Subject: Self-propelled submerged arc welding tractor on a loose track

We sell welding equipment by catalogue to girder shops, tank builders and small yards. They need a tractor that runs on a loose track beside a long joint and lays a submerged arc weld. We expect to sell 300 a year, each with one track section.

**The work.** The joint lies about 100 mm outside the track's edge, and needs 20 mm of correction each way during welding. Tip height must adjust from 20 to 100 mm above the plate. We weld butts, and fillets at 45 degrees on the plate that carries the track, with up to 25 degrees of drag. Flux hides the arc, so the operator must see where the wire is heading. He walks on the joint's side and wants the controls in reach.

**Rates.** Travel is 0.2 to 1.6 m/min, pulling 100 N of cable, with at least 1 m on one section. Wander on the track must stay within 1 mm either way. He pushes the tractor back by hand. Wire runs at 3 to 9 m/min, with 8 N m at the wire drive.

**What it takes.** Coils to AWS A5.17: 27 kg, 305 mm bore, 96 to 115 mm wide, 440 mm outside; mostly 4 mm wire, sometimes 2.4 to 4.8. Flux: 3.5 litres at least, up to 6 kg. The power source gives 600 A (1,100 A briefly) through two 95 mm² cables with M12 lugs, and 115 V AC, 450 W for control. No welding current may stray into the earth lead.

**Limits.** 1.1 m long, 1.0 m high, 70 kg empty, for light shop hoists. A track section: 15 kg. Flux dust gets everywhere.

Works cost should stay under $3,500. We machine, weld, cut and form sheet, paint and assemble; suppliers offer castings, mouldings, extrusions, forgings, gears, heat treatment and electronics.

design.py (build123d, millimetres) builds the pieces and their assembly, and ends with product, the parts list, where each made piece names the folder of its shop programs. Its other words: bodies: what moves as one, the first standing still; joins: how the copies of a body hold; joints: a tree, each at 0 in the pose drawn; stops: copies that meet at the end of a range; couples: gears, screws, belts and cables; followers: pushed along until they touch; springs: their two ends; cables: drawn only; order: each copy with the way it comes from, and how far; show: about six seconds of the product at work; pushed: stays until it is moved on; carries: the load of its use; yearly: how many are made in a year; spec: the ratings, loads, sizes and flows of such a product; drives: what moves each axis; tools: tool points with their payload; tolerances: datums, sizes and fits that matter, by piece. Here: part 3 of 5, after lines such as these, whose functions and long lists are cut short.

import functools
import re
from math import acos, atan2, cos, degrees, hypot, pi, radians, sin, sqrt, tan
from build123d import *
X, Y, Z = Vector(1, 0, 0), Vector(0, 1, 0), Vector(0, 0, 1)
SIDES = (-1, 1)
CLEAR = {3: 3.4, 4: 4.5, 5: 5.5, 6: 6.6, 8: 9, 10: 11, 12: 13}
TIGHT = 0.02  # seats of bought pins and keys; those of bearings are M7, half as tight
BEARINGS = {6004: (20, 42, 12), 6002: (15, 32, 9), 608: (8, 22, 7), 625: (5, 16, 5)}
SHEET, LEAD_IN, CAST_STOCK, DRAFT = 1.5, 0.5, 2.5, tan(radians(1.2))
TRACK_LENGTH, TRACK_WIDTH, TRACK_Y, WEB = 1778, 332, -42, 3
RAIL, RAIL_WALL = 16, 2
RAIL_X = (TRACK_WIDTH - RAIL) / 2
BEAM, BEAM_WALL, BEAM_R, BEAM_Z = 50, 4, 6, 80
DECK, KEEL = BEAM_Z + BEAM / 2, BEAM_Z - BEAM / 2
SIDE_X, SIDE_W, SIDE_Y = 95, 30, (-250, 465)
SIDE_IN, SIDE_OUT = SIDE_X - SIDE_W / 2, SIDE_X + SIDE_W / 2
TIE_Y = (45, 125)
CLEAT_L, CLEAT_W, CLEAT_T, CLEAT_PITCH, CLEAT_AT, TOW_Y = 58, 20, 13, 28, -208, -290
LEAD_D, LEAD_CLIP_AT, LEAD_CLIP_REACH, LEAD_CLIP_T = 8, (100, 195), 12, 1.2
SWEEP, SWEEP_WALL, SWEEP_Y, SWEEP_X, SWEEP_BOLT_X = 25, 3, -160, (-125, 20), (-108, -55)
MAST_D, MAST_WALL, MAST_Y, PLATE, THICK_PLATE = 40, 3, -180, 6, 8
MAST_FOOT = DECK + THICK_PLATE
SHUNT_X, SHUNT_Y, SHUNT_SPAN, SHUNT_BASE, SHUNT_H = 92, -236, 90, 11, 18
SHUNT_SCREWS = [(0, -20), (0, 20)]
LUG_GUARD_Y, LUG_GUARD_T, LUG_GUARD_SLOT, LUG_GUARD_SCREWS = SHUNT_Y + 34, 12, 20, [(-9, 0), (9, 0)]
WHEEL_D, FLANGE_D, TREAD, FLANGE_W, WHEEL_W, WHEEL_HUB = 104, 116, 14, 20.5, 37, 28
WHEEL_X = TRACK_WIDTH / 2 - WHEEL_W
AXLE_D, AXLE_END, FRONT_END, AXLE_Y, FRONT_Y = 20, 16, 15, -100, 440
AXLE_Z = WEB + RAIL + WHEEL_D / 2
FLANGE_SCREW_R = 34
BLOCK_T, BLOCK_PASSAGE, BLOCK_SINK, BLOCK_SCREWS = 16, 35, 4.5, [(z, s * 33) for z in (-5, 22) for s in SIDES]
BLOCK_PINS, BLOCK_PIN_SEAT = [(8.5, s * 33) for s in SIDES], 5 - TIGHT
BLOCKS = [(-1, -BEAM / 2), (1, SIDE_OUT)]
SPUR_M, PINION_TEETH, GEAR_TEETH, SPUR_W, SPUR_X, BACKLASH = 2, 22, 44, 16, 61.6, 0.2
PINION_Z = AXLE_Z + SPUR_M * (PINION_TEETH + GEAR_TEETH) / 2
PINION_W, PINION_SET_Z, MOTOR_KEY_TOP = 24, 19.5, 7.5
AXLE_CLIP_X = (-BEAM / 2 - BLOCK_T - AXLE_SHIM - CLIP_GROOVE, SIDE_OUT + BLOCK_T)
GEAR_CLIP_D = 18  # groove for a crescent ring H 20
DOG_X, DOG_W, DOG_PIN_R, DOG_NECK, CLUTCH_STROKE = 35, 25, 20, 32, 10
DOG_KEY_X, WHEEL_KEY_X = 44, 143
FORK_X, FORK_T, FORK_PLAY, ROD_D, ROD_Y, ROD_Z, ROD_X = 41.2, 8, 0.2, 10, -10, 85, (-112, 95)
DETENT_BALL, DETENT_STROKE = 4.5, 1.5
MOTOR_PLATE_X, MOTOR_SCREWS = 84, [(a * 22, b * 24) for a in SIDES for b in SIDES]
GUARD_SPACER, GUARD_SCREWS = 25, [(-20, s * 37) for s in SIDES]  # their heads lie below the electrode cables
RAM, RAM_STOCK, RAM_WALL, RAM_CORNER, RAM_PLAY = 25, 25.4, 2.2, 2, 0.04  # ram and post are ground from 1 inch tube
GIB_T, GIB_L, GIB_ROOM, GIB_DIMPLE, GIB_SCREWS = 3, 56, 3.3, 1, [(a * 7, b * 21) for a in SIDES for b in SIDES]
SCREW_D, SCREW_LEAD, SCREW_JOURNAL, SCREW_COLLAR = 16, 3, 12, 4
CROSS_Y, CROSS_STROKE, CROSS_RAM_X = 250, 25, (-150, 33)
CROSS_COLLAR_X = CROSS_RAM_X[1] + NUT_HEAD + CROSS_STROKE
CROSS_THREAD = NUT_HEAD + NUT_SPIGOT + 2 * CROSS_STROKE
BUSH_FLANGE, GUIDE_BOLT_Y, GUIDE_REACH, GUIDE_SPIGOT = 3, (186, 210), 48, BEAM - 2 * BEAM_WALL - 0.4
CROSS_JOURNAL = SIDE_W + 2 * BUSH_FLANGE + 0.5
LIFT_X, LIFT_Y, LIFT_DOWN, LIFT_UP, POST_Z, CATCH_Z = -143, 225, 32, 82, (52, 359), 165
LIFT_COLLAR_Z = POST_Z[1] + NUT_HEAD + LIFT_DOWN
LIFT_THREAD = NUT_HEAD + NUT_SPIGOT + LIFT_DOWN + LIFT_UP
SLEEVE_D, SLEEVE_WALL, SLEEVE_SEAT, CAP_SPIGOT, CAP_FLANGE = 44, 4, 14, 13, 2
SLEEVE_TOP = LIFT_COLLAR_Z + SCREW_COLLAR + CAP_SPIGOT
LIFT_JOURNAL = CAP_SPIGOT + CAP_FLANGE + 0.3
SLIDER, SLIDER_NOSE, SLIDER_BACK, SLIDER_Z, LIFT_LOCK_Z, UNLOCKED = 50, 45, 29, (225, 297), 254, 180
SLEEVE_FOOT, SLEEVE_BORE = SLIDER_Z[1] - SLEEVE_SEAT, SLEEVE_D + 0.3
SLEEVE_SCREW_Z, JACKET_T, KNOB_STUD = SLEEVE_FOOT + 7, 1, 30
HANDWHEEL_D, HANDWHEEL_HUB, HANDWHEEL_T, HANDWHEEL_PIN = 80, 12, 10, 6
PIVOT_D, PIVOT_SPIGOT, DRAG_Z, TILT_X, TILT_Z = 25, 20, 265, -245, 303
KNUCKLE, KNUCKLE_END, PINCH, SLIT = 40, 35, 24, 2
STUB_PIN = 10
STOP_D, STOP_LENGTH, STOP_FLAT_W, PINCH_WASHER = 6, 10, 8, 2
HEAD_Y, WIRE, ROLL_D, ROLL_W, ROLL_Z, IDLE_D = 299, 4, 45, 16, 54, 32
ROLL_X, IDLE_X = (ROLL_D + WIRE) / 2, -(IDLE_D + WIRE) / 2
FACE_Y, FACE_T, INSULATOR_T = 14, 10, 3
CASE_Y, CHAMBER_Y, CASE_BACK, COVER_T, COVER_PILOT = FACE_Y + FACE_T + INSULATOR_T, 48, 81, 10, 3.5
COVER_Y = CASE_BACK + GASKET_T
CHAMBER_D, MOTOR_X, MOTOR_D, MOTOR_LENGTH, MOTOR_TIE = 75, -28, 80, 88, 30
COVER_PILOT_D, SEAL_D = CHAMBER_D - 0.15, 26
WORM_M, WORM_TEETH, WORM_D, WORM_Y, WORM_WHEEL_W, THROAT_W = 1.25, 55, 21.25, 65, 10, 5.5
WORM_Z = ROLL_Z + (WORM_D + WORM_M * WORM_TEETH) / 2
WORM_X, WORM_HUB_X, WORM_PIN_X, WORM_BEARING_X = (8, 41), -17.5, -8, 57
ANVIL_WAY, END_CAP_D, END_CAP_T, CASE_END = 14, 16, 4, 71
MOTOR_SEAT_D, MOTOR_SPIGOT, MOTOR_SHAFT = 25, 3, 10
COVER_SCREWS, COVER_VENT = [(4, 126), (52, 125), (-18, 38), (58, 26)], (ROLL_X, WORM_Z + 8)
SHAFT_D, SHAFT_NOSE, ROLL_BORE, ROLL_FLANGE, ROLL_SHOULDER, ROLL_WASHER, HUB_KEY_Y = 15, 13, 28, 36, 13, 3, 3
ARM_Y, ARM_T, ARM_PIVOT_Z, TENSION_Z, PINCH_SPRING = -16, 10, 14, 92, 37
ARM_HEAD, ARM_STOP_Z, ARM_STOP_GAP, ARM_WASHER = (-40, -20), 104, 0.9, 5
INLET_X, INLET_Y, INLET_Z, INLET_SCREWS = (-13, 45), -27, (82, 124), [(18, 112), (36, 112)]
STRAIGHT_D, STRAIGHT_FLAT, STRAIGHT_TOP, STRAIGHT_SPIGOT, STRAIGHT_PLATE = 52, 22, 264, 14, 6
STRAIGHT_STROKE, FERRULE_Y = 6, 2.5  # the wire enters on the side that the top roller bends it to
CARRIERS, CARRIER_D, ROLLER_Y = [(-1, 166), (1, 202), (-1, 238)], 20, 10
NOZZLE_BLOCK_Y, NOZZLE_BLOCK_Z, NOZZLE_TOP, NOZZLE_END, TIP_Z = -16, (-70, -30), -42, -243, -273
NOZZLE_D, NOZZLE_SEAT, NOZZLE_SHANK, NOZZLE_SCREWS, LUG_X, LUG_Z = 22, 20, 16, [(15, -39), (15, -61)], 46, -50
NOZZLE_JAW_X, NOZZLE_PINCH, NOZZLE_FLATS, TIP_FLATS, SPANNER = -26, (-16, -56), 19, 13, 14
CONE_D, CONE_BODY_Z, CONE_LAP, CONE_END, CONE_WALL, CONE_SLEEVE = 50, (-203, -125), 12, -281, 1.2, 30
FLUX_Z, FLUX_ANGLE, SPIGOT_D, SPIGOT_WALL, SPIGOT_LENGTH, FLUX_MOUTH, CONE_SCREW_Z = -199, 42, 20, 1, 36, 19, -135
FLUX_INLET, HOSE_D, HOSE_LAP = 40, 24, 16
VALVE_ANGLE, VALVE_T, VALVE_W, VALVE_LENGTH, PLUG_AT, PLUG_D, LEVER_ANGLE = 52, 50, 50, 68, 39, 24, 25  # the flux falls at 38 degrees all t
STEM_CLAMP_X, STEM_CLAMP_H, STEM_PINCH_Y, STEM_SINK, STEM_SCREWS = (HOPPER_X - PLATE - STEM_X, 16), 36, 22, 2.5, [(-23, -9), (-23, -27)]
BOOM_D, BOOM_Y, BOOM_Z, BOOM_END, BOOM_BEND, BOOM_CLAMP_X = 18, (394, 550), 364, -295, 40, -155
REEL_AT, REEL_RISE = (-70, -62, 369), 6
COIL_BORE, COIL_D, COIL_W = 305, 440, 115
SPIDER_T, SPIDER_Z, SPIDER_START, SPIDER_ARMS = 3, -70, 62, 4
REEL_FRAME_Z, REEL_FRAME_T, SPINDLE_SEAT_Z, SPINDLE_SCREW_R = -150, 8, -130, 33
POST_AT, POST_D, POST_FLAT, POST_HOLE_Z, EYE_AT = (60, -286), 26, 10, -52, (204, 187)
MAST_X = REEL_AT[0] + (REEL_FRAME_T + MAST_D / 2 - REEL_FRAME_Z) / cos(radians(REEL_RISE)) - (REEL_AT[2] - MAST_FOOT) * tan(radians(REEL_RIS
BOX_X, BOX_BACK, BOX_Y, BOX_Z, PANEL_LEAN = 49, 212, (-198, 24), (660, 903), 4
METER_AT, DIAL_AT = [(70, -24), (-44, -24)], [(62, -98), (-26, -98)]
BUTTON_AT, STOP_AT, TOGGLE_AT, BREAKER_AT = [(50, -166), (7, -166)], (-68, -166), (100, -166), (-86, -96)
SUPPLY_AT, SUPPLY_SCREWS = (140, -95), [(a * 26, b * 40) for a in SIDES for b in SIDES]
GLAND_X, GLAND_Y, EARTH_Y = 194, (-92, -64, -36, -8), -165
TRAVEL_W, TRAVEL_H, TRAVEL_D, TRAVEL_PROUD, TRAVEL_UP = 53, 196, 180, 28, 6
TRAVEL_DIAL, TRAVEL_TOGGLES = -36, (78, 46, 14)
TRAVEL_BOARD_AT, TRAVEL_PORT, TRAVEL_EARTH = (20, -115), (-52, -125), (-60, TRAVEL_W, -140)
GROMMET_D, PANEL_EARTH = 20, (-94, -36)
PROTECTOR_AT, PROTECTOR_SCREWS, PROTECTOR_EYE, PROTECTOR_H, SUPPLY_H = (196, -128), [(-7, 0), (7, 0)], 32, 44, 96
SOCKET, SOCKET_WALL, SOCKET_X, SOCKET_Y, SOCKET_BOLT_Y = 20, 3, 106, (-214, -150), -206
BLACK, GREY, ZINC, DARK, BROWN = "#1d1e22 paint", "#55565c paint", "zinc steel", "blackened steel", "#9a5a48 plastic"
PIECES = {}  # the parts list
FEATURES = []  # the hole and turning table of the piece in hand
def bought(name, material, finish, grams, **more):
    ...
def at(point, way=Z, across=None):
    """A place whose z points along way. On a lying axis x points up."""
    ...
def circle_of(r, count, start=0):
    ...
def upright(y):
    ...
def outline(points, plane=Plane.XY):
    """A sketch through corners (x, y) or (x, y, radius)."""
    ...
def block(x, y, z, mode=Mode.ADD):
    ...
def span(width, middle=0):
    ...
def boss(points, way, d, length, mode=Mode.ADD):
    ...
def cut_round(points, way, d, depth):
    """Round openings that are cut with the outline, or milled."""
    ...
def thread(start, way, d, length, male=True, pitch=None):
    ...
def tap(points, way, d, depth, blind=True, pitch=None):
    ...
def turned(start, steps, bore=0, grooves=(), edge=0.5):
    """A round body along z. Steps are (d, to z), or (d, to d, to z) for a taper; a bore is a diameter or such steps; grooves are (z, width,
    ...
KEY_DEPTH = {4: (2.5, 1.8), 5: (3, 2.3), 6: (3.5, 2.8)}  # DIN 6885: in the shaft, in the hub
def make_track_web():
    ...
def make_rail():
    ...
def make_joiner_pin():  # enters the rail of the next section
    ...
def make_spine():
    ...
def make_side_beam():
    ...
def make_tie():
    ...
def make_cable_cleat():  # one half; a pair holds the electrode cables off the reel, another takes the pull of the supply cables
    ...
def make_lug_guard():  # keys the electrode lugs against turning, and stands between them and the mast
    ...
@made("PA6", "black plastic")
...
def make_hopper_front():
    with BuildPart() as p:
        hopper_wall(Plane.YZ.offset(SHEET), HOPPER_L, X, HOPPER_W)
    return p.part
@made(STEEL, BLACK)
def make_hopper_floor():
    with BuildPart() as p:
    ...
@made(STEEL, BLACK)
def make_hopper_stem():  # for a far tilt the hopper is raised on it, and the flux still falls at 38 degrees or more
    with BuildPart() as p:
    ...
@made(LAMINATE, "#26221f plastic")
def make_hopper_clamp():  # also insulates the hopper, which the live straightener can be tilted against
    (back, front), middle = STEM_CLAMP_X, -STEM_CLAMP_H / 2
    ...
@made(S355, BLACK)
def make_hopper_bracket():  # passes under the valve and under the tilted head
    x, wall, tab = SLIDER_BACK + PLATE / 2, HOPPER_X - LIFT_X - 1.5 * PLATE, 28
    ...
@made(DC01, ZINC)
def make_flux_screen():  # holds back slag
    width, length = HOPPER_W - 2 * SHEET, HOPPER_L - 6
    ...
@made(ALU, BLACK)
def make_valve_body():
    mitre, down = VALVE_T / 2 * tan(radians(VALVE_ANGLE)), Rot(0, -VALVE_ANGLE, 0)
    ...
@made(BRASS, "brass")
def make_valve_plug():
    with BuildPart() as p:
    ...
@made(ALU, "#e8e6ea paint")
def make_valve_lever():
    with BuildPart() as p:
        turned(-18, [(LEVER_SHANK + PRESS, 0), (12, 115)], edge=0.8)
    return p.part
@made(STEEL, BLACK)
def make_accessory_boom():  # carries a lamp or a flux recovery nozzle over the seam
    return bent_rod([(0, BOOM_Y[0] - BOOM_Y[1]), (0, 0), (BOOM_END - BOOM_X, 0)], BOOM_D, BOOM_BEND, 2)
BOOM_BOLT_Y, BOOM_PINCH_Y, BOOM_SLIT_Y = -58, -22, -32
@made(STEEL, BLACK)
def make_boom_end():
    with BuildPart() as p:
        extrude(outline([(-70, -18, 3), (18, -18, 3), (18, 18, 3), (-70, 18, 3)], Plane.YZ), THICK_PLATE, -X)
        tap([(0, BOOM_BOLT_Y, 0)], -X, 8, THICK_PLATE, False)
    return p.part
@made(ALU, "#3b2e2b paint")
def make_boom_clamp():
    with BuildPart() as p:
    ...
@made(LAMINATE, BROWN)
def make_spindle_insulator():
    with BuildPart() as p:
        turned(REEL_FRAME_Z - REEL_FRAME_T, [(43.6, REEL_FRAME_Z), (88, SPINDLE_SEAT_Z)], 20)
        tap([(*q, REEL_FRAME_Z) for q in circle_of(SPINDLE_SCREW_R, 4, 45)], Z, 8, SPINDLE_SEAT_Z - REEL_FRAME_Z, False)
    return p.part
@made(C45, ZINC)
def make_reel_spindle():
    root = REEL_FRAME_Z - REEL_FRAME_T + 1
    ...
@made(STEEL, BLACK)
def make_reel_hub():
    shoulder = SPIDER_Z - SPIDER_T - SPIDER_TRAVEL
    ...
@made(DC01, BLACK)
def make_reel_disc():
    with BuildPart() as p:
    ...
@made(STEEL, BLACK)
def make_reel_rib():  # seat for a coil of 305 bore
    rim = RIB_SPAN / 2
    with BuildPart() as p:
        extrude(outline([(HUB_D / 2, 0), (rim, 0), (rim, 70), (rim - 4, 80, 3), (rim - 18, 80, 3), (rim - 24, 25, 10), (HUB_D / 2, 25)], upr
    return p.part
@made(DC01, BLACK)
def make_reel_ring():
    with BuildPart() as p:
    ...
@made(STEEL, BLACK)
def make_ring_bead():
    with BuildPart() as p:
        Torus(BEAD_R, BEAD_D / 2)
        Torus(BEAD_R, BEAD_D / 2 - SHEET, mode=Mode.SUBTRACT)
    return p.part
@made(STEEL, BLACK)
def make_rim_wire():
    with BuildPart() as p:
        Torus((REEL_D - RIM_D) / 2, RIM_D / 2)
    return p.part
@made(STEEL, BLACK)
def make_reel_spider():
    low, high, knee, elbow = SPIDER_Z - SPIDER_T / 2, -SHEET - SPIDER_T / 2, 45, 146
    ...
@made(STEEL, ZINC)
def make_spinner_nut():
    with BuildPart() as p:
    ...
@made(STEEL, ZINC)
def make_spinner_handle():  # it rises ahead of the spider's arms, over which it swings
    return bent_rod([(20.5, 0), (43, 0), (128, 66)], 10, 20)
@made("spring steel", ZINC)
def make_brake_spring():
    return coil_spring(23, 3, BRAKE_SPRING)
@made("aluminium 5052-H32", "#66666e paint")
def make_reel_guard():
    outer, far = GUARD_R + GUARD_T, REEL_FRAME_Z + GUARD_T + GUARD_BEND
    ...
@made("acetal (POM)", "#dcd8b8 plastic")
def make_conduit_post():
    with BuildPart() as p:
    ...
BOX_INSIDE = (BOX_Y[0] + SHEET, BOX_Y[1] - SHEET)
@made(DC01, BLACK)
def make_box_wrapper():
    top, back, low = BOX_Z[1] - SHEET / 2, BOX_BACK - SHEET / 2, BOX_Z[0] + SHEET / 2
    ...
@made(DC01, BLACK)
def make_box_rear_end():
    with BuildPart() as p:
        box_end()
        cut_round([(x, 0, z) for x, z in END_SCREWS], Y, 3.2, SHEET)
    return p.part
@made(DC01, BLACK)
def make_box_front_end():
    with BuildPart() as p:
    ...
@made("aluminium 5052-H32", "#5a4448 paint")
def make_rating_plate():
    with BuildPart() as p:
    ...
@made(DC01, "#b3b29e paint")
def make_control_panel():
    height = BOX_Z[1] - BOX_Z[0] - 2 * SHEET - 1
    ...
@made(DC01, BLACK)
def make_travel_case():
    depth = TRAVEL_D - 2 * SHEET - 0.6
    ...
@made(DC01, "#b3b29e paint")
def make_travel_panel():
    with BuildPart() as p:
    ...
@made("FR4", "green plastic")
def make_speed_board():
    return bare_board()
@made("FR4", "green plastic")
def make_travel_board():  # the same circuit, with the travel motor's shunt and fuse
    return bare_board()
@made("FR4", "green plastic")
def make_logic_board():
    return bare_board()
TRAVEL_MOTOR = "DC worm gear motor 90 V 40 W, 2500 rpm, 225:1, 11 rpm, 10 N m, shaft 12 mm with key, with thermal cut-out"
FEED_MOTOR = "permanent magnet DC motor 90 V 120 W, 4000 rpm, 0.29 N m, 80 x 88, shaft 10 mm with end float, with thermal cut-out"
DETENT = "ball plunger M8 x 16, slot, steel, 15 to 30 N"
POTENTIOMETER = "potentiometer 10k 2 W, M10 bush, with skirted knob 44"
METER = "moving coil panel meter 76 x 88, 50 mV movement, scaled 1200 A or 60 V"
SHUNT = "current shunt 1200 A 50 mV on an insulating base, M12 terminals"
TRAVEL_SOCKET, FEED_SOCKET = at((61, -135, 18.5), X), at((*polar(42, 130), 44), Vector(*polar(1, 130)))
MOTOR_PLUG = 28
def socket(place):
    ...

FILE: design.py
@bought("keyed circular plug M16, 2 poles and earth, 250 V 7 A", "zinc", "nickel", 24)
def make_motor_plug():
    with BuildPart() as p:
        turned(0, [(20, 12), (17, 22), (17, 12, MOTOR_PLUG)])
        cut_round([(0, 0, 0)], Z, 16, 8)
        thread((0, 0, 0), Z, 16, 8, False, 1)
    return p.part


@bought(TRAVEL_MOTOR, "aluminium", BLACK, 2100)
def make_travel_motor():
    with BuildPart() as p:
        extrude(outline([(-29, -32, 6), (46, -32, 6), (46, 32, 6), (-29, 32, 6)]), 37, Z)
        boss([(27, 30, 18.5)], -Y, 36, 84)
        boss([(27, -53, 18.5)], -Y, 64, 105)
        boss([(0, 0, 0)], -Z, 24, 4)
        socket(TRAVEL_SOCKET)
        cut_round([(0, 0, -4)], Z, 16.1, 30)
        tap([(*q, 0) for q in MOTOR_SCREWS], Z, 5, 12)
    return p.part


PINION_SEAT = MOTOR_PLATE_X + PLATE - SPUR_X


@bought(TRAVEL_MOTOR, "steel", "steel", 70)
def make_travel_motor_shaft():
    with BuildPart() as p:
        turned(0, [(12 - TIGHT, PINION_W), (16, PINION_SEAT + 26)])
        block((0, MOTOR_KEY_TOP), span(4), (2, PINION_W - 2))
    return p.part


@bought(FEED_MOTOR, "steel", "#45423f paint", 2300)
def make_feed_motor():
    with BuildPart() as p:
        turned(-MOTOR_SPIGOT, [(MOTOR_SEAT_D - 0.05, 0), (MOTOR_D, MOTOR_LENGTH)], grooves=[(MOTOR_LENGTH - 28, 1, MOTOR_D - 2)], edge=1)
        cut_round([(0, 0, -MOTOR_SPIGOT)], Z, MOTOR_SHAFT + 0.1, 60)
        socket(FEED_SOCKET)
        for s in SIDES:
            boss([(s * 35, 0, MOTOR_LENGTH - 15)], X * s, 22, 14)  # brush caps
        cut_round([(s * MOTOR_TIE, 0, 0) for s in SIDES], Z, CLEAR[5], MOTOR_LENGTH)
        cut_round([(s * MOTOR_TIE, 0, MOTOR_LENGTH) for s in SIDES], -Z, 9.5, 6)
    return p.part


@bought(FEED_MOTOR, "steel", "steel", 55)
def make_feed_motor_shaft():
    with BuildPart() as p:
        turned(MOTOR_X - 57, [(MOTOR_SHAFT - TIGHT, 0)])
        cut_round([(0, -5, WORM_PIN_X)], Y, 3, 10)
    return p.part


@bought("shaft seal 15 x 26 x 7 NBR", "rubber NBR", "black rubber", 5)
def make_lip_seal():
    with BuildPart() as p:
        turned(0, [(SEAL_D, 7)], [(SHAFT_D, 2), (22, 7)], edge=0.3)
    return p.part


@bought("gearbox end cap 16 x 4 NBR, with steel insert", "rubber NBR", "black rubber", 2)
def make_end_cap():  # closes the way behind the worm's bearing
    with BuildPart() as p:
        turned(-END_CAP_T, [(END_CAP_D, 0)], edge=0.3)
        cut_round([(0, 0, -END_CAP_T)], Z, END_CAP_D - 3, END_CAP_T - 1.5)
    return p.part


@bought("shaft seal 10 x 25 x 7 NBR", "rubber NBR", "black rubber", 5)
def make_motor_seal():  # keeps the grease out of the motor, whose spigot presses it home
    with BuildPart() as p:
        turned(0, [(MOTOR_SEAT_D, 7)], [(MOTOR_SHAFT - TIGHT, 2), (21, 7)], edge=0.3)
    return p.part


@bought("grease nipple DIN 71412 A M6", "steel", ZINC, 3)
def make_grease_nipple():
    with BuildPart() as p:
        turned(-5.5, [(6, 3), (5, 6), (6.5, 8), (6.5, 3.2, 10.5)])
        hexagon(7, 0, 3)
        thread((0, 0, 0), -Z, 6, 5.5)
    return p.part


@bought("gearbox vent plug M6 with relief valve, opens at 0.1 bar", "brass", "nickel", 4)
def make_vent_plug():  # keeps pressure off the lip seals; the grease is topped up through its hole
    with BuildPart() as p:
        turned(-5.5, [(6, 5), (8, 8)])
        hexagon(8, 0, 4)
        thread((0, 0, 0), -Z, 6, 5.5)
    return p.part


@bought("heat shrink tube 50/25, polyolefin, adhesive lined, 1 mm wall", "HDPE", "#4a4b50 plastic", 17)
def make_sleeve_jacket():  # insulates the lift sleeve, which the live head can be tilted against
    with BuildPart() as p:
        ring(SLEEVE_D, SLEEVE_D + 2 * JACKET_T, SLEEVE_TOP + CAP_FLANGE - SLIDER_Z[1])
    return p.part


@bought("star knob DIN 6336 32, stud M6 x 30", "bakelite", "black plastic", 18)
def make_star_knob():
    with BuildPart() as p:
        turned(0, [(6, KNOB_STUD), (12, KNOB_STUD + 10), (32, KNOB_STUD + 17), (32, 20, KNOB_STUD + 20)])
        cut_round([(*q, KNOB_STUD) for q in circle_of(18, 7)], Z, 9.6, 20)
        thread((0, 0, 0), Z, 6, KNOB_STUD)
    return p.part


@bought("disc handwheel DIN 3670 100, bore 12, cross drilled, with revolving handle", "aluminium", "aluminium", 240)
def make_cross_handwheel():
    with BuildPart() as p:
        turned(0, [(28, HANDWHEEL_HUB), (100, HANDWHEEL_HUB + HANDWHEEL_T)], SCREW_JOURNAL, edge=1)
        boss([(39, 0, HANDWHEEL_HUB + HANDWHEEL_T)], Z, 16, 44)
        cut_round([(14, 0, HANDWHEEL_PIN)], -X, 4, 28)
    return p.part


@bought("worm drive hose clip DIN 3017 16-27 x 9", "stainless steel", "stainless steel", 14)
def make_hose_clip():
    with BuildPart() as p:
        block((HOSE_D / 2 - 1, HOSE_D / 2 + 7), span(14), span(10))
        ring(HOSE_D, HOSE_D + 1.4, 10, -5)
    return p.part


@bought("flux hose, silicone, 19 bore", "silicone", "#d6d5cf rubber", 2.6)
def make_hose_end():  # the length that is stretched over a spigot
    with BuildPart() as p:
        ring(SPIGOT_D, HOSE_D, HOSE_LAP, -HOSE_LAP)
    return p.part


@bought("nylon P-clip 8 mm, 10 wide, M4", "PA6", "black plastic", 1)
def make_lead_clip():
    with BuildPart() as p:
        block((-LEAD_CLIP_REACH, 5), span(10), (0, 2 * LEAD_CLIP_T))
        for d, mode in ((LEAD_D + 2 * LEAD_CLIP_T, Mode.ADD), (LEAD_D, Mode.SUBTRACT)):
            boss([(-LEAD_CLIP_REACH, -5, LEAD_D / 2 + LEAD_CLIP_T)], Y, d, 10, mode)
        cut_round([(0, 0, 0)], Z, 4.4, 2 * LEAD_CLIP_T)
    return p.part


@bought("earth lead protector: DC current relay with window, trips at 10 A, latching, break contact 1 A", "ABS", "black plastic", 45)
def make_earth_protector():  # stops the weld if welding current strays into the protective earth
    with BuildPart() as p:
        block(span(24), span(16), (0, PROTECTOR_H))
        cut_round([(0, -8, PROTECTOR_EYE)], Y, 10, 16)
        tap([(*q, 0) for q in PROTECTOR_SCREWS], Z, 4, 10)
    return p.part


@bought(DETENT, "mild steel", DARK, 4.79)
def make_detent_body():
    with BuildPart() as p:
        turned(-16, [(8, 0)], edge=0.64)
        cut_round([(0, 0, 0)], -Z, 4.44, 0.27)
        cut_round([(0, 0, -0.27)], -Z, DETENT_BALL + 0.1, 9.6)
        block(span(16), span(1.2), (-16, -14.5), Mode.SUBTRACT)
        thread((0, 0, -16), Z, 8, 16)
    return p.part


@bought(DETENT, "hardened steel", "steel", 0.37)
def make_detent_ball():
    with BuildPart() as p:
        with Locations((0, 0, DETENT_STROKE - DETENT_BALL / 2)):
            Sphere(DETENT_BALL / 2)
    return p.part


@bought("shaft circlip DIN 471 20 x 1.2, groove 19 x 1.3", "spring steel", "blackened spring steel", 1.3)
def make_axle_circlip():
    inner, lug, back, gap = 9.5, 4, 2.6, 3.6
    with BuildPart() as p:
        with BuildSketch() as flat:
            with Locations((0, 0.2 * back)):
                Circle(inner + 0.8 * back)
            with Locations(*[(s * (gap + lug) / 2, -0.6 * inner) for s in SIDES]):
                Rectangle(lug, inner + lug, align=(Align.CENTER, Align.MAX))
            Circle(inner + lug, mode=Mode.INTERSECT)
            Circle(inner, mode=Mode.SUBTRACT)
            Rectangle(gap, inner + 2 * lug, align=(Align.CENTER, Align.MAX), mode=Mode.SUBTRACT)
            fillet(flat.vertices(), 0.15 * back)
            with Locations(*[(s * (gap + lug) / 2, -10.85) for s in SIDES]):
                Circle(1, mode=Mode.SUBTRACT)
        extrude(amount=1.2)
    return p.part


@bought("crescent circlip H 20 x 1.2, fitted radially, groove 18 x 1.3", "spring steel", "blackened spring steel", 1)
def make_gear_clip():  # goes on from the side, into a shallow groove
    with BuildPart() as p:
        ring(GEAR_CLIP_D, 23, 1.2)
        half = [(0, 8.4), (-4, 8.4), (-12, 12)]
        extrude(outline(half + [(x, -y) for x, y in half[::-1]]), 1.2, Z, mode=Mode.SUBTRACT)
    return p.part


@bought("shoulder screw ISO7379 10 x 30 M8", "steel", DARK, 32)
def make_arm_pivot():  # on its washer the thread ends 2 short of the faceplate's back
    with BuildPart() as p:
        turned(-13, [(8, 0), (9.97, 30.2), (16, 37.2)])
        hexagon(5, 33.2, 4, Mode.SUBTRACT)
        thread((0, 0, 0), -Z, 8, 13)
    return p.part


@bought("knurled thumb screw DIN464 M6 x 16", "steel", ZINC, 20)
def make_cone_thumb_screw():
    with BuildPart() as p:
        turned(0, [(6, 16), (12, 26), (24, 31)])
        thread((0, 0, 0), Z, 6, 16)
    return p.part


@bought("knurled thumb screw DIN464 M4 x 10", "steel", ZINC, 7)
def make_pointer_screw():
    with BuildPart() as p:
        turned(0, [(4, 10), (8, 16), (16, 19.5)], edge=0.3)
        thread((0, 0, 0), Z, 4, 10)
    return p.part


@bought("ball knob DIN319 32 M8", "bakelite", "black plastic", 22)
def make_clutch_knob():
    with BuildPart() as p:
        with Locations((0, 0, 13)):
            Sphere(16)
        split(bisect_by=Plane.XY)
        tap([(0, 0, 0)], Z, 8, 16)
    return p.part


@bought("coil of submerged arc wire 4 mm, 27 kg, 305 bore", "steel", "copper", 27000, prop=True, inside="#9a8458 paint")
def make_wire_coil():
    turns = 14
    with BuildPart() as p:
        with BuildSketch(Plane.XZ):
            with BuildLine():
                Polyline((COIL_D / 2, 0), (COIL_BORE / 2, 0), (COIL_BORE / 2, COIL_W), (COIL_D / 2, COIL_W))
                Polyline(*[(COIL_D / 2 + 2.5 * (k % 2), COIL_W * k / (2 * turns)) for k in range(2 * turns + 1)])
            make_face()
        revolve(axis=Axis.Z)
    return p.part


@bought("submerged arc wire 4 mm", "steel", "copper", 51, prop=True, flexible=True)
def make_electrode():  # the straight length, from the middle roller down
    with BuildPart() as p:
        boss([(0, 0, CONE_END)], Z, WIRE, CARRIERS[1][1] - CONE_END)
    return p.part


@bought(SHUNT, "bakelite", "black plastic", 90)
def make_shunt_base():
    with BuildPart() as p:
        block(span(SHUNT_SPAN + 36), span(54), (0, SHUNT_BASE))
        cut_round([(*q, 0) for q in SHUNT_SCREWS], Z, CLEAR[5], SHUNT_BASE)
    return p.part


@bought(SHUNT, "brass", "nickel", 320)
def make_shunt():
    with BuildPart() as p:
        for s in SIDES:
            block(span(30, s * SHUNT_SPAN / 2), span(30), (0, SHUNT_H))
        for y in (-7, 0, 7):
            block(span(SHUNT_SPAN), span(1.5, y), (3, SHUNT_H - 2))
        tap([(s * SHUNT_SPAN / 2, 0, SHUNT_H) for s in SIDES], -Z, 12, SHUNT_H, False)
    return p.part


LUG_PALM, LUG_REACH, LUG_RISE, LUG_BARREL = 4, 62, 10, 28
TAIL, TAIL_DROOP = 34, [(0, -15, 10), (0, 12, 6)]


@bought("tinned copper cable lug 95 mm2 M12", "copper", "tin", 55)
def make_cable_lug():
    with BuildPart() as p:
        extrude(outline([(-13, -13, 10), (22, -13), (32, -6), (32, 6), (22, 13), (-13, 13, 10)]), LUG_PALM, Z)
        boss([(26, 0, LUG_RISE)], X, 19.5, LUG_REACH - 26)
        cut_round([(LUG_REACH, 0, LUG_RISE)], -X, 15, LUG_BARREL)
        cut_round([(0, 0, 0)], Z, CLEAR[12], LUG_PALM)
    return p.part


@bought("transformer and rectifier unit 115 V AC to 90 V DC 4.5 A and 12 V DC 1 A, 450 VA, fused", "steel", DARK, 4600)
def make_control_supply():
    with BuildPart() as p:
        block(span(76), span(110), (0, SUPPLY_H - 12))
        block(span(30), span(70), (SUPPLY_H - 12, SUPPLY_H))
        tap([(*q, 0) for q in SUPPLY_SCREWS], Z, 6, 11)
    return p.part


DIAL_CARD, DIAL_Z = (span(83), span(64)), (8, 9)


@bought(METER, "ABS", "black plastic", 150)
def make_meter():
    with BuildPart() as p:
        with BuildSketch():
            RectangleRounded(88, 76, 4)
        extrude(amount=DIAL_Z[1] + 1)
        block(*DIAL_CARD, DIAL_Z, Mode.SUBTRACT)
        for window in ([(-8, -30, 3), (38, -30, 28), (38, 30, 28), (-8, 30, 3)], [(-40, -28, 3), (-17, -28, 3), (-17, 28, 3), (-40, 28, 3)]):
            extrude(outline(window, Plane.XY.offset(DIAL_Z[1])), 1, Z, mode=Mode.SUBTRACT)
        boss([(0, 0, 0)], -Z, 55, 28)
        for s in SIDES:
            boss([(s * 32, s * 28, 0)], -Z, 3, 8)
            thread((s * 32, s * 28, 0), -Z, 3, 8)
            boss([(0, s * 14, -28)], -Z, 5, 8)
    return p.part


@bought(METER, "acrylic", "white plastic", 8)
def make_meter_dial():
    with BuildPart() as p:
        block(*DIAL_CARD, DIAL_Z)
        with BuildSketch(Plane.XY.offset(DIAL_Z[1])):
            with Locations((-4, 0)), PolarLocations(31, 11, -45, 99):
                Rectangle(6, 0.8)
            with Locations((-4, 0)), PolarLocations(14, 1, 45):
                Rectangle(26, 0.8)
        extrude(amount=-0.4, mode=Mode.SUBTRACT)
    return p.part


def panel_unit(bush, size, depth, proud=7):
    """The case of a control behind the panel, its threaded bush and two terminals."""
    block(span(size[0]), span(size[1]), (-depth, -SHEET))
    boss([(0, 0, -SHEET)], Z, bush, SHEET + proud)
    thread((0, 0, -SHEET), Z, bush, SHEET + proud, pitch=1)
    for s in SIDES:
        block(span(5), span(1, s * 5), (-depth - 6, -depth))


@bought(POTENTIOMETER, "steel", ZINC, 25)
def make_potentiometer():
    with BuildPart() as p:
        panel_unit(10, (26, 26), 16)
        cut_round([(0, 0, -8)], Z, 6.1, 20)
    return p.part


@bought(POTENTIOMETER, "bakelite", "black plastic", 22)
def make_control_knob():
    with BuildPart() as p:
        turned(7.2, [(44, 11), (44, 34, 13), (34, 30, 27)])
        cut_round([(*q, 14) for q in circle_of(19, 8, 22.5)], Z, 9, 14)
        boss([(0, 0, -8)], Z, 6, 16)
    return p.part


@bought("toggle switch M12, DPDT, centre off with anti-plugging catch, 10 A 250 V", "steel", "nickel", 28)
def make_toggle_switch():
    with BuildPart() as p:
        panel_unit(12, (28, 20), 22, 10)
        boss([(0, 0, 8)], Vector(sin(radians(15)), 0, cos(radians(15))), 5, 14)
    return p.part


@bought("panel push button M16, 3 A 250 V", "ABS", "black plastic", 14)
def make_push_button():
    with BuildPart() as p:
        panel_unit(16, (22, 22), 22, 10)
        boss([(0, 0, 10)], Z, 13, 7)
    return p.part


@bought("latching stop button M16, red, two break contacts, 5 A 250 V", "ABS", "#b0402c plastic", 18)
def make_stop_button():
    with BuildPart() as p:
        panel_unit(16, (22, 22), 22, 10)
        boss([(0, 0, 10)], Z, 15.5, 10)
    return p.part


@bought("two-pole rocker circuit breaker 5 A 250 V, M22 bush", "bakelite", "black plastic", 60)
def make_power_breaker():
    with BuildPart() as p:
        with BuildSketch():
            RectangleRounded(48, 56, 3)
        extrude(amount=6)
        extrude(outline([(-12, 6), (12, 6), (12, 14), (0, 10), (-12, 9)], upright(-9)), 18, Y)
        boss([(0, 0, 0)], -Z, 22, 28)
        thread((0, 0, 0), -Z, 22, 28, pitch=1)
    return p.part


@bought("weld procedure sheets, rolled, 30 x 190", "card", "white plastic", 35, prop=True)
def make_procedure_roll():
    with BuildPart() as p:
        turned(-170, [(30, 8), (30, 16, 12), (16, 22)], edge=1)
        cut_round([(0, 0, -170)], Z, 24, 170)
        split(bisect_by=Plane.YZ.offset(-13.5))
    return p.part

@bought("rubber grommet for a 20 mm hole, 20 x 15, 3 mm panel", "rubber", "black rubber", 2.17, flexible=True)
def make_grommet():
    with BuildPart() as p:
        turned(-2 * SHEET - 2, [(25, -2 * SHEET), (GROMMET_D, 0), (25, 2)], 15)
    return p.part


@bought("circular cable plug, 9 pins, 250 V 10 A", "aluminium", DARK, 90)
def make_control_plug():
    with BuildPart() as p:
        turned(0, [(16, 14), (26, 40), (32, 56)], edge=1)
        cut_round([(0, 0, 56)], -Z, 26, 12)
        boss([(*q, 44) for q in [(0, 0), *circle_of(8, 8)]], Z, 1.6, 9)
    return p.part


# ---- Standard parts, by what they do

STANDARD = {
    "Sweep bolt": "ISO4762 M6x18", "Sweep nut": "ISO7040 M6", "Block screw": "ISO4762 M4x16", "Flange screw": "ISO4762 M5x20", "Travel motor screw": "ISO4762 M5x16",
    "Drive guard screw": "ISO4762 M4x35", "End screw": "ISO7380 M6x12", "Block pin": "ISO2338 5x16", "Pinion set screw": "ISO4026 M4x5", "Gib screw": "ISO4026 M5x12",
    "Guide bolt": "ISO4017 M8x65", "Guide nut": "ISO7040 M8", "Fork set screw": "ISO4026 M4x8", "Arm stop screw": "ISO4017 M6x35", "Arm stop nut": "ISO4032 M6",
    "Sleeve screw": "ISO7380 M4x10", "Tilt stop screw": "ISO7380 M6x10", "Ferrule nut": "ISO4035 M12", "Pinch bolt": "ISO4762 M8x40", "Boom bolt": "ISO4017 M8x10",
    "Cover screw": "ISO4762 M5x20", "Motor tie screw": "ISO4762 M5x90", "Faceplate screw": "ISO4762 M6x30", "Roll nut": "ISO7040 M10",
    "Tension screw": "ISO4762 M6x120", "Inlet screw": "ISO4762 M6x50", "Inlet set screw": "ISO4026 M6x16", "Guide set screw": "ISO4026 M6x10",
    "Nozzle pinch bolt": "ISO4762 M8x30", "Nozzle block screw": "ISO4762 M6x40", "Plate screw": "ISO7380 M5x12", "Roller pin": "ISO2338 5x16", "Top roller pin": "ISO2338 5x20",
    "Lug bolt": "ISO4017 M12x25", "Bracket screw": "ISO4762 M6x20", "Valve screw": "ISO4762 M5x10", "Sheet screw": "TAPPING 4.2x9.5",
    "Insulator screw": "ISO4762 M8x25", "Spindle nut": "ISO4032 M16", "Spindle washer": "ISO7089 M16", "Brake nut": "ISO7040 M12",
    "Brake washer": "ISO7089 M12", "Reel guard screw": "ISO7380 M6x12", "Shunt screw": "ISO4762 M5x16", "Shunt cover screw": "ISO7380 M4x10", "Supply screw": "ISO4762 M6x16",
    "Board standoff": "STANDOFF M3x8", "Board screw": "ISO7045 M3x6", "Clinch nut": "CLINCH M4", "Travel box screw": "ISO4762 M4x60",
    "Catch bolt": "ISO4017 M8x35", "Catch nut": "ISO7040 M8", "Lug guard screw": "ISO4762 M5x16", "Clip screw": "ISO7380 M4x10", "Protector screw": "ISO7380 M4x10", "Socket bolt": "ISO4017 M6x30",
    "Cleat screw": "ISO4762 M6x35", "Earth stud": "ISO4017 M6x16", "Panel earth stud": "STUD M6x16", "Earth nut": "ISO4032 M6",
    "Meter nut": "ISO4032 M3", "Gland": "GLAND M16", "Valve ring": "ORING 20.6x2", "Valve stop pin": "ISO2338 8x24",
    "Axle bearing inner": "BEARING 6004", "Axle bearing outer": "BEARING 6004", "Wheel bearing inner": "BEARING 6002", "Wheel bearing outer": "BEARING 6002",  # sealed against flux: 6004-2RS and 6002-2RS
    "Feed bearing inner": "BEARING 6002", "Feed bearing outer": "BEARING 6002", "Worm bearing inner": "BEARING 608", "Worm bearing outer": "BEARING 608",
    "Idle bearing inner": "BEARING 608", "Idle bearing outer": "BEARING 608", "Roller inner": "BEARING 625", "Roller outer": "BEARING 625",  # sealed against flux: 608-2RS and 625-2RS
    "Wheel key": "parallel key DIN6885 A 5 x 5 x 20", "Dog key": "parallel key DIN6885 A 6 x 6 x 25", "Worm wheel key": "parallel key DIN6885 A 5 x 5 x 14",
    "Hub key": "parallel key DIN6885 A 5 x 5 x 18", "Roll key": "parallel key DIN6885 A 5 x 5 x 14", "Stem pin": "spring pin ISO8752 4 x 28",
    "Handwheel pin": "spring pin ISO8752 4 x 28", "Pivot pin": "spring pin ISO8752 6 x 40", "Worm pin": "spring pin ISO8752 3 x 16",
    "Pinch washer": "conical spring washer DIN6796 8.4 x 18 x 2", "Arm washer": "spacer sleeve 8.1 x 16 x 5",
    "End washer": "steel washer 6.4 x 20 x 2.5", "Faceplate washer": "steel washer 6.4 x 12 x 1.6", "Pivot washer": "steel washer 6.4 x 30 x 2.5", "Large washer": "large washer ISO7093 6.4 x 18 x 1.6",
    "Guard spacer": "spacer sleeve 4.3 x 8 x 25", "Travel box spacer": "spacer sleeve 4.3 x 8 x 50", "Arm spacer": "spacer sleeve 10.1 x 16 x 19.5",
    "Idle spacer": "spacer sleeve 8.1 x 12 x 4", "Stop sleeve": "spacer sleeve 10.1 x 16 x 6", "Wheel shim": "shim ring 15.1 x 20 x 1.8", "Axle shim": "shim ring 20.1 x 26 x 1",
    "Tension washer": "steel washer 6.4 x 20 x 2.5", "Lug washer": "conical spring washer DIN6796 13 x 29 x 3", "Earth washer": "toothed lock washer DIN6797 6.4 x 11 x 0.7",
    "Screw bush": "sintered bronze flanged bush 12 x 18 x 12", "Reel bush": "sintered bronze flanged bush 16 x 20 x 16",  # drawn without their oversize, as are the spring pins
    "Potentiometer nut": "panel nut M10 x 1", "Toggle nut": "panel nut M12 x 1", "Button nut": "panel nut M16 x 1", "Breaker nut": "panel nut M22 x 1", "Gland nut": "panel nut M16 x 1.5",
}
CAP_HEAD = {4: (7, 3), 5: (8.5, 4), 6: (10, 5), 8: (13, 6)}  # diameter, key
HEXAGON = {3: (5.5, 2, 2.4), 6: (10, 4, 5.2), 8: (13, 5.3, 6.8), 10: (16, 6.4, 8.4), 12: (18, 7.5, 10.8), 16: (24, 10, 14.8)}  # flats, head, nut


def hexagon(flats, z, height, mode=Mode.ADD):
    extrude(outline(circle_of(flats / 2 / cos(radians(30)), 6), Plane.XY.offset(z)), height, Z, mode=mode)


def ring(bore, d, height, z=0):
    boss([(0, 0, z)], Z, d, height)
    cut_round([(0, 0, z)], Z, bore, height)


@functools.cache
def standard(role):
    name = STANDARD[role]
    sizes = [float(s) for s in re.findall(r"[\d.]+", re.sub(r"(ISO|DIN)\d+", "", name))]
    kind, d, last = name.split()[0], sizes[0], sizes[-1]
    PIECES[role] = row = {"bought": name}
    FEATURES.clear()
    with BuildPart() as p:
        if kind in ("ISO4762", "ISO4017", "ISO7380", "ISO7045", "TAPPING", "ISO4026"):
            turned(-last, [(0.2 * d, d, 0.8 * d - last) if kind == "TAPPING" else (0.8 * d, d, 0.1 * d - last), (d, 0)], edge=0)
            if kind == "ISO4762":
                turned(0, [(CAP_HEAD[d][0], 0.9 * d), (CAP_HEAD[d][0], 0.9 * CAP_HEAD[d][0], d)], edge=0)
                hexagon(CAP_HEAD[d][1], 0.45 * d, d, Mode.SUBTRACT)
            elif kind == "ISO4017":
                hexagon(HEXAGON[d][0], 0, HEXAGON[d][1])
            elif kind == "ISO4026":
                hexagon(d / 2, -d / 2, d, Mode.SUBTRACT)
            elif kind in ("ISO7045", "TAPPING"):
                head, height = {3: (5.6, 2.4), 4.2: (8, 3.5)}[d]
                turned(0, [(head, height / 2), (head, 0.62 * head, height)], edge=0)
                for x, y in ((0.8, 0.2), (0.2, 0.8)):
                    block(span(x * d), span(y * d), (0.45 * height, height), Mode.SUBTRACT)
            else:
                head = 1.75 * d if d == 6 else 1.87 * d
                turned(0, [(head, 0.15 * d), (head, 0.8 * head, 0.4 * d), (0.8 * head, 0.5 * head, 0.55 * d)], edge=0)
                hexagon(0.6 * d, 0.2 * d, d, Mode.SUBTRACT)
        elif kind in ("ISO4032", "ISO7040"):
            flats, _, height = HEXAGON[d]
            hexagon(flats, 0, height)
            ring(d, 0.94 * flats, height + 0.3 * d * (kind == "ISO7040"))
        elif kind == "ISO4035":
            hexagon(HEXAGON[d][0], 0, d / 2)
            cut_round([(0, 0, 0)], Z, d, d / 2)
        elif kind == "panel":
            hexagon(d + 4, 0, 3)
            cut_round([(0, 0, 0)], Z, d, 3)
            thread((0, 0, 0), Z, d, 3, False, last)
            row["threads"] = [FEATURES[-1]["thread"]]
        elif kind == "ISO7089":
            ring(d + 1, *{12: (24, 2.5), 16: (30, 3)}[d])
        elif kind in ("ISO2338", "STUD"):
            turned(0, [(d, last)], edge=0.4)
        elif kind == "BEARING":
            bore, outside, width = BEARINGS[d]
            race = bore + 0.32 * (outside - bore)
            ring(*((bore, race) if role.endswith("inner") else (race + 0.2, outside)), width)
        elif kind == "STANDOFF":
            ring(d, 4.2, last)
        elif kind == "CLINCH":
            ring(d, 7.9, 2)
            ring(d, 5.4, 0.9, -0.9)
        elif kind == "GLAND":
            turned(-8, [(16, 0), (15.2, 5.5), (21.2, 20), (21.2, 15.2, 25)], edge=0)
            hexagon(19, 0, 3.5)
            cut_round([(0, 0, -8)], Z, 10, 33)
        elif kind == "ORING":
            Torus((d + last) / 2, last / 2)
        elif kind == "parallel":
            with BuildSketch(Plane((0, 0, 0), x_dir=Z, z_dir=X)):
                SlotOverall(last, d)
            extrude(amount=d)
        elif kind == "spring":
            ring(0.6 * d, d, last, -last / 2)
        elif kind == "sintered":
            wall = (sizes[1] - d) / 2
            turned(-wall, [(sizes[1] + 2 * wall, 0), (sizes[1], last - wall)], d, edge=0.3)
        else:
            ring(*sizes)
    if kind.islower():
        metal = "bronze" if kind == "sintered" else "steel"
        row.update(material=metal, finish=metal, grams=round(p.part.volume * 0.0078, 1))
    return p.part


def fitted(role, places):
    return [place * standard(role) for place in places]


def on(frame, points, z=0, way=Z):
    """Places at points (x, y) of a frame."""
    return [frame * at((x, y, z), way) for x, y in points]


def along(frame, z, way=Z):
    return frame * at((0, 0, z), way)


def across_head(points, y, way):
    return [HEAD * at((x, y, z), way) for x, z in points]


def key_place(shaft, d, width, z):
    return shaft * Location((d / 2 - KEY_DEPTH[width][0], 0, z))


# ---- Places

AXLE, FRONT_AXLE, ROD = at((0, AXLE_Y, AXLE_Z), X), at((0, FRONT_Y, AXLE_Z), X), at((0, ROD_Y, ROD_Z), X)
DRIVE_WHEELS, GUIDE_WHEELS = ([at((s * WHEEL_X, y, AXLE_Z), X * s) for s in SIDES] for y in (AXLE_Y, FRONT_Y))
BEARING_BLOCKS = [at((x, AXLE_Y, AXLE_Z), X * s) for s, x in BLOCKS]
AXLE_BEARINGS = [along(b, BLOCK_T - 12) for b in BEARING_BLOCKS]
WHEEL_BEARINGS = [along(w, z) for w in GUIDE_WHEELS for z in (0, WHEEL_W - 9)]
DRIVE = at((0, AXLE_Y, PINION_Z), X)
PINION = along(DRIVE, SPUR_X) * Rot(0, 0, 180 / PINION_TEETH)
DRIVE_GUARD_X = MOTOR_PLATE_X - GUARD_SPACER - SHEET
FORK = at((FORK_X, ROD_Y, ROD_Z), X, AXLE.position - ROD.position)
SWEEP_FACE = Location((0, SWEEP_Y - SWEEP / 2, KEEL - SWEEP / 2))
CROSS, LIFT = at((0, CROSS_Y, BEAM_Z), X), Location((LIFT_X, LIFT_Y, 0))
HANDWHEELS = [along(CROSS, CROSS_COLLAR_X + SCREW_COLLAR + CROSS_JOURNAL), along(LIFT, LIFT_COLLAR_Z + SCREW_COLLAR + LIFT_JOURNAL)]
SHAFT_ENDS = [*[along(w, WHEEL_W) for w in DRIVE_WHEELS], *[along(w, WHEEL_W + 0.2) for w in GUIDE_WHEELS], along(CROSS, CROSS_COLLAR_X - CROSS_THREAD, -Z), along(LIFT, LIFT_COLLAR_Z - LIFT_THREAD, -Z)]
STUB, KNUCKLE_AT = at((LIFT_X - SLIDER_NOSE, LIFT_Y, DRAG_Z), -X), Location((TILT_X, LIFT_Y, DRAG_Z))
TRUNNION, ROLL, IDLE = across_head([(ROLL_X, 0), (ROLL_X, ROLL_Z), (IDLE_X, ROLL_Z)], 0, Y)
ARM_PIVOT, ARM_STOP = HEAD * at((IDLE_X, FACE_Y, ARM_PIVOT_Z), -Y), HEAD * at((0, ARM_Y, ARM_STOP_Z), -X)
WORM, FEED_MOTOR_AT = HEAD * at((0, WORM_Y, WORM_Z), X, -Z), HEAD * at((MOTOR_X, WORM_Y, WORM_Z), -X)
FEED_BEARINGS, IDLE_BEARINGS = [along(ROLL, CHAMBER_Y - 9), along(ROLL, COVER_Y - COVER_PILOT)], [along(IDLE, -7), IDLE]
TENSION = HEAD * at((INLET_X[1], ARM_Y, TENSION_Z), X)

CARRIER_AT = [HEAD * at((0, 0, z), Y * s) for s, z in CARRIERS]
ROLLERS = [c * at((0, -2.5, ROLLER_Y), Y) for c in CARRIER_AT]
SHUNT_AT = Location((SHUNT_X, SHUNT_Y, MAST_FOOT))
TERMINALS = [HEAD * at((LUG_X, -1, LUG_Z), X, Y), *[SHUNT_AT * at((s * SHUNT_SPAN / 2, 0, SHUNT_BASE + SHUNT_H), Z, Y * -s) for s in SIDES]]
LUGS = [along(t, LUG_PALM, Z * s) for t in TERMINALS for s in SIDES]
LUGS += [lug * Location((LUG_REACH + TAIL / 2, 0, LUG_RISE), droop) * Location((LUG_REACH + TAIL / 2, 0, -LUG_RISE), (0, 0, 180)) for lug, droop in zip(LUGS[4:], TAIL_DROOP)]
PLUG = at(spot(VALVE, 0, -VALVE_W / 2, -PLUG_AT), Y, (-Z).rotate(Axis.Y, -LEVER_ANGLE))
PIVOT_ENDS = [along(TRUNNION, TRUNNION_Y, -Z), along(PLUG, VALVE_W + 0.2)]
DETENT_AT = at((0, ROD_Y, ROD_Z + ROD_D / 2 + 0.95), -Z)
SPIGOTS = [HEAD * at(Z * FLUX_Z + FLUX_WAY * (FLUX_MOUTH / FLUX_WAY.X), FLUX_WAY), along(VALVE, 12 - VALVE_LENGTH, -Z)]
SPIGOT_ENDS = [along(place, length) for place, length in zip(SPIGOTS, (FLUX_INLET, SPIGOT_LENGTH))]
POINTER_ARM = along(HEAD, CONE_BODY_Z[0] + 1)
BOOM_TIP, BOOM_CLAMP = Location((BOOM_END, BOOM_Y[1], BOOM_Z)), Location((BOOM_CLAMP_X, BOOM_Y[1], BOOM_Z))
SPIDER, SPINNER = REEL * Rot(0, 0, SPIDER_START), along(REEL, SPIDER_Z) * Rot(0, 0, 138)
POST = REEL * Location((*POST_AT, 0))
FERRULES = [HEAD * Location((0, FERRULE_Y, STRAIGHT_TOP)), POST * at((POST_FLAT, 0, POST_HOLE_Z), X)]
METERS, BUTTONS = on(PANEL, METER_AT), on(PANEL, [*BUTTON_AT, STOP_AT])
DIALS = on(PANEL, DIAL_AT) + on(TRAVEL, [(TRAVEL_DIAL, TRAVEL_W / 2)])
TOGGLES = on(PANEL, [TOGGLE_AT]) + on(TRAVEL, [(x, TRAVEL_W / 2) for x in TRAVEL_TOGGLES])
BREAKER, SUPPLY = PANEL * Location((*BREAKER_AT, 0)), Location((*SUPPLY_AT, BOX_Z[0] + SHEET))
GLANDS, CONTROL_PLUG = [at((GLAND_X, y, BOX_Z[0]), -Z) for y in GLAND_Y], at((190, -228, 140), -Z)
MOTOR_PLUGS = [FEED_MOTOR_AT * FEED_SOCKET, along(DRIVE, MOTOR_PLATE_X + PLATE) * TRAVEL_SOCKET]
EARTHS = [at((GLAND_X, EARTH_Y, BOX_Z[0]), -Z), TRAVEL * at(TRAVEL_EARTH, Y), PANEL * at((PANEL_EARTH[0], BOX_INSIDE[0], PANEL_EARTH[1]), -Y)]
WAYS = [Location((0, CROSS_Y, BEAM_Z)) * CROSS_WAY, along(LIFT, DRAG_Z) * LIFT_WAY]
LIFT_LOCK = WAYS[1] * at((RAM / 2 + GIB_T, 0, 0), X)
PINCHES = [KNUCKLE_AT * at((0, -KNUCKLE / 2, -PINCH), -Y), KNUCKLE_AT * at((-KNUCKLE / 2, 0, TILT_Z - DRAG_Z + PINCH), -X), *across_head([NOZZLE_PINCH], NOZZLE_BLOCK_Y, -Y)]
CLEATS = [REEL * Location((CLEAT_AT, EYE_AT[1], REEL_FRAME_Z + CLEAT_T)), at((SIDE_X, TOW_Y, DECK - CLEAT_T), -Z, Y)]
LUG_GUARD, LEAD_CLIP = Location((SHUNT_X - SHUNT_SPAN / 2, LUG_GUARD_Y, MAST_FOOT)), Location((*LEAD_CLIP_AT, DECK))
PROTECTOR, SOCKET_AT = Location((*PROTECTOR_AT, BOX_Z[0] + SHEET)), Location((SOCKET_X, 0, BOX_Z[0] - PLATE - SOCKET / 2))

if __name__ == "__main__":
    assembly = Compound(children=[
        Location((0, TRACK_Y, 0)) * make_track_web(),  # Track web-1
        *[Location((s * RAIL_X, TRACK_Y, WEB + RAIL / 2)) * make_rail() for s in SIDES],  # Rail
        *[at((s * RAIL_X, TRACK_Y + TRACK_LENGTH / 2, WEB + RAIL / 2), Y) * make_joiner_pin() for s in SIDES],  # Joiner pin
        Location((0, 0, BEAM_Z)) * make_spine(),  # Spine-1
        Location((SIDE_X, 0, BEAM_Z)) * make_side_beam(),  # Side beam-1
        *[Location((BEAM / 2, y, BEAM_Z)) * make_tie() for y in TIE_Y],  # Tie
        *[along(place, 0, Z * s) * make_cable_cleat() for place in CLEATS for s in SIDES],  # Cable cleat
        *fitted("Cleat screw", [along(place, CLEAT_T + 1.6) for place in CLEATS]),  # Cleat screw
        LEAD_CLIP * make_lead_clip(),  # Lead clip-1
        along(LEAD_CLIP, 2 * LEAD_CLIP_T) * standard("Clip screw"),  # Clip screw-1
        LUG_GUARD * make_lug_guard(),  # Lug guard-1
        *fitted("Lug guard screw", on(LUG_GUARD, LUG_GUARD_SCREWS, -THICK_PLATE, -Z)),  # Lug guard screw
        Location((0, SWEEP_Y, KEEL - SWEEP / 2)) * make_sweep_bar(),  # Sweep bar-1
        SWEEP_FACE * make_sweep_blade(),  # Sweep blade-1
        *fitted("Large washer", [SWEEP_FACE * at((x, -4, 0), -Y) for x in SWEEP_BOLT_X] + [along(place, CLEAT_T) for place in CLEATS]),  # Large washer
        *fitted("Sweep bolt", [SWEEP_FACE * at((x, SWEEP_WALL, 0), Y) for x in SWEEP_BOLT_X]),  # Sweep bolt
        *fitted("Sweep nut", [SWEEP_FACE * at((x, -5.6, 0), -Y) for x in SWEEP_BOLT_X]),  # Sweep nut
        Location((0, 0, DECK)) * make_foot_plate(),  # Foot plate-1
        Location((MAST_X, MAST_Y, MAST_FOOT), (0, REEL_RISE, 0)) * make_mast(),  # Mast-1
        Location((0, 0, BOX_Z[0] - PLATE)) * make_mast_plate(),  # Mast plate-1
        SOCKET_AT * make_accessory_socket(),  # Accessory socket-1
        SOCKET_AT * at((SOCKET_WALL - SOCKET / 2 + 30, SOCKET_BOLT_Y, 0), X) * standard("Socket bolt"),  # Socket bolt-1
        along(REEL, REEL_FRAME_Z) * make_reel_frame(),  # Reel frame-1
        *[REEL * Location((*EYE_AT, z)) * make_eye_boss() for z in (REEL_FRAME_Z, REEL_FRAME_Z - REEL_FRAME_T - THICK_PLATE)],  # Eye boss
        REEL * make_eye_rib(),  # Eye rib-1
        along(DRIVE, MOTOR_PLATE_X) * make_motor_plate(),  # Motor plate-1
        *[b * make_bearing_block() for b in BEARING_BLOCKS],  # Bearing block
        *fitted("Block screw", [q for b in BEARING_BLOCKS for q in on(b, BLOCK_SCREWS, BLOCK_T - BLOCK_SINK)]),  # Block screw
        *fitted("Block pin", [q for b in BEARING_BLOCKS for q in on(b, BLOCK_PINS, -BEAM_WALL - 1)]),  # Block pin
        *fitted("Axle bearing inner", AXLE_BEARINGS),  # Axle bearing inner
        *fitted("Axle bearing outer", AXLE_BEARINGS),  # Axle bearing outer
        AXLE * make_drive_axle(),  # Drive axle-1
        *[along(AXLE, x + 0.05) * make_axle_circlip() for x in AXLE_CLIP_X],  # Axle circlip
        along(AXLE, DOG_X + DOG_W + 0.05) * make_gear_clip(),  # Gear clip-1
        along(BEARING_BLOCKS[0], BLOCK_T) * standard("Axle shim"),  # Axle shim-1
        *fitted("Wheel key", [key_place(AXLE, AXLE_END, 5, s * WHEEL_KEY_X) for s in SIDES]),  # Wheel key
        key_place(AXLE, AXLE_D, 6, DOG_KEY_X) * standard("Dog key"),  # Dog key-1
        *[w * make_drive_wheel() for w in DRIVE_WHEELS],  # Drive wheel
        *[w * make_guide_flange() for w in DRIVE_WHEELS],  # Guide flange
        *fitted("Flange screw", [q for w in DRIVE_WHEELS for q in on(w, circle_of(FLANGE_SCREW_R, 3), 8, -Z)]),  # Flange screw
        *fitted("End washer", SHAFT_ENDS),  # End washer
        *fitted("End screw", [along(end, 2.5) for end in SHAFT_ENDS + PIVOT_ENDS]),  # End screw
        along(AXLE, SPUR_X) * make_axle_gear(),  # Axle gear-1
        along(AXLE, DOG_X) * make_clutch_dog(),  # Clutch dog-1
        *[place * make_dog_pin() for place in on(AXLE, [(0, s * DOG_PIN_R) for s in SIDES], DOG_X + DOG_W - 9.5)],  # Dog pin
        FORK * make_clutch_fork(),  # Clutch fork-1
        FORK * at((0, -13, FORK_T / 2), -Y) * standard("Fork set screw"),  # Fork set screw-1
        along(ROD, FORK_X, -Z) * standard("Stop sleeve"),  # Stop sleeve-1
        ROD * make_clutch_rod(),  # Clutch rod-1
        along(ROD, ROD_X[0], -Z) * make_clutch_knob(),  # Clutch knob-1
        DETENT_AT * make_detent_body(),  # Detent body-1
        DETENT_AT * make_detent_ball(),  # Detent ball-1
        along(DRIVE, MOTOR_PLATE_X + PLATE) * make_travel_motor(),  # Travel motor-1
        PINION * make_travel_motor_shaft(),  # Travel motor shaft-1
        PINION * make_pinion(),  # Pinion-1
        PINION * at((MOTOR_KEY_TOP + 5, 0, PINION_SET_Z), X) * standard("Pinion set screw"),  # Pinion set screw-1
        *fitted("Travel motor screw", on(DRIVE, MOTOR_SCREWS, MOTOR_PLATE_X, -Z)),  # Travel motor screw
        along(DRIVE, DRIVE_GUARD_X) * make_drive_guard(),  # Drive guard-1
        *fitted("Guard spacer", on(DRIVE, GUARD_SCREWS, MOTOR_PLATE_X, -Z)),  # Guard spacer
        *fitted("Drive guard screw", on(DRIVE, GUARD_SCREWS, DRIVE_GUARD_X, -Z)),  # Drive guard screw
        FRONT_AXLE * make_front_axle(),  # Front axle-1
        Location((0, FRONT_Y, 0)) * make_axle_gusset(),  # Axle gusset-1
        *[w * make_guide_wheel() for w in GUIDE_WHEELS],  # Guide wheel
        *fitted("Wheel bearing inner", WHEEL_BEARINGS),  # Wheel bearing inner
        *fitted("Wheel bearing outer", WHEEL_BEARINGS),  # Wheel bearing outer
        Location((0, CROSS_Y, BEAM_Z)) * make_cross_guide(),  # Cross guide-1
        *fitted("Guide bolt", [at((-BEAM / 2, y, BEAM_Z), -X) for y in GUIDE_BOLT_Y]),  # Guide bolt
        *fitted("Guide nut", [at((BEAM / 2, y, BEAM_Z), X) for y in GUIDE_BOLT_Y]),  # Guide nut
        Location((CROSS_RAM_X[0], CROSS_Y, BEAM_Z)) * make_cross_ram(),  # Cross ram-1
        along(LIFT, POST_Z[0]) * make_lift_post(),  # Lift post-1
        LIFT * at((0, (RAM_PLAY - RAM) / 2, CATCH_Z), -Y) * standard("Catch bolt"),  # Catch bolt-1
        LIFT * at((0, (RAM - RAM_PLAY) / 2, CATCH_Z), Y) * standard("Catch nut"),  # Catch nut-1
        *[place * make_slide_nut() for place in (along(CROSS, CROSS_RAM_X[1]), along(LIFT, POST_Z[1]))],  # Slide nut
        along(CROSS, CROSS_COLLAR_X) * make_cross_screw(),  # Cross screw-1
        *fitted("Screw bush", [along(CROSS, SIDE_IN), along(CROSS, SIDE_OUT, -Z)]),  # Screw bush
        along(LIFT, LIFT_COLLAR_Z) * make_lift_screw(),  # Lift screw-1
        HANDWHEELS[0] * make_cross_handwheel(),  # Cross handwheel-1
        HANDWHEELS[1] * make_handwheel(),  # Handwheel-1
        *fitted("Handwheel pin", [along(place, HANDWHEEL_PIN, X) for place in HANDWHEELS]),  # Handwheel pin
        along(LIFT, DRAG_Z) * make_lift_slider(),  # Lift slider-1
        along(LIFT, SLEEVE_FOOT) * make_lift_sleeve(),  # Lift sleeve-1
        along(LIFT, SLEEVE_TOP) * make_lift_cap(),  # Lift cap-1
        along(LIFT, SLIDER_Z[1]) * make_sleeve_jacket(),  # Sleeve jacket-1
        *fitted("Sleeve screw", [LIFT * at((0, s * SLIDER / 2, SLEEVE_SCREW_Z), Y * s) for s in SIDES]),  # Sleeve screw
        *[way * make_gib() for way in WAYS],  # Gib
        *fitted("Gib screw", [way * at((RAM / 2 + GIB_T - GIB_DIMPLE + 12, *q), X) for way in WAYS for q in GIB_SCREWS]),  # Gib screw
        *[place * make_star_knob() for place in (LIFT_LOCK, STEM * at((STEM_CLAMP_X[0] + STEM_SINK + KNOB_STUD, STEM_PINCH_Y, -STEM_CLAMP_H / 2), -X))],  # Star knob
        Location(WAYS[0].position + Z * (BEAM / 2)) * make_grease_nipple(),  # Grease nipple-1
        across_head([COVER_VENT], COVER_Y + COVER_T, Y)[0] * make_vent_plug(),  # Vent plug-1
        STUB * make_drag_stub(),  # Drag stub-1
        *fitted("Pivot pin", [along(STUB, -STUB_PIN, Y), along(TRUNNION, TRUNNION_PIN_Y, Y)]),  # Pivot pin
        KNUCKLE_AT * make_knuckle(),  # Knuckle-1
        *fitted("Pinch washer", PINCHES),  # Pinch washer
        *fitted("Pinch bolt", [*[along(place, PINCH_WASHER) for place in PINCHES[:2]], BOOM_CLAMP * at((0, BOOM_PINCH_Y, 20))]),  # Pinch bolt
        *fitted("Tilt stop screw", [KNUCKLE_AT * at((0, KNUCKLE / 2, 0), Y), KNUCKLE_AT * at((-KNUCKLE / 2, 0, TILT_Z - DRAG_Z), -X)]),  # Tilt stop screw
        KNUCKLE_AT * at((-KNUCKLE / 2 - 0.2, 0, 0), -X) * make_pivot_cap(),  # Pivot cap-1
        TRUNNION * make_trunnion(),  # Trunnion-1
        *fitted("Pivot washer", PIVOT_ENDS),  # Pivot washer
        HEAD * make_gear_case(),  # Gear case-1
        HEAD * Location((0, CASE_BACK, 0)) * make_cover_gasket(),  # Cover gasket-1
        HEAD * Location((0, COVER_Y, 0)) * make_case_cover(),  # Case cover-1
        *fitted("Cover screw", across_head(COVER_SCREWS, COVER_Y + COVER_T, Y)),  # Cover screw
        FEED_MOTOR_AT * make_feed_motor(),  # Feed motor-1
        WORM * make_feed_motor_shaft(),  # Feed motor shaft-1
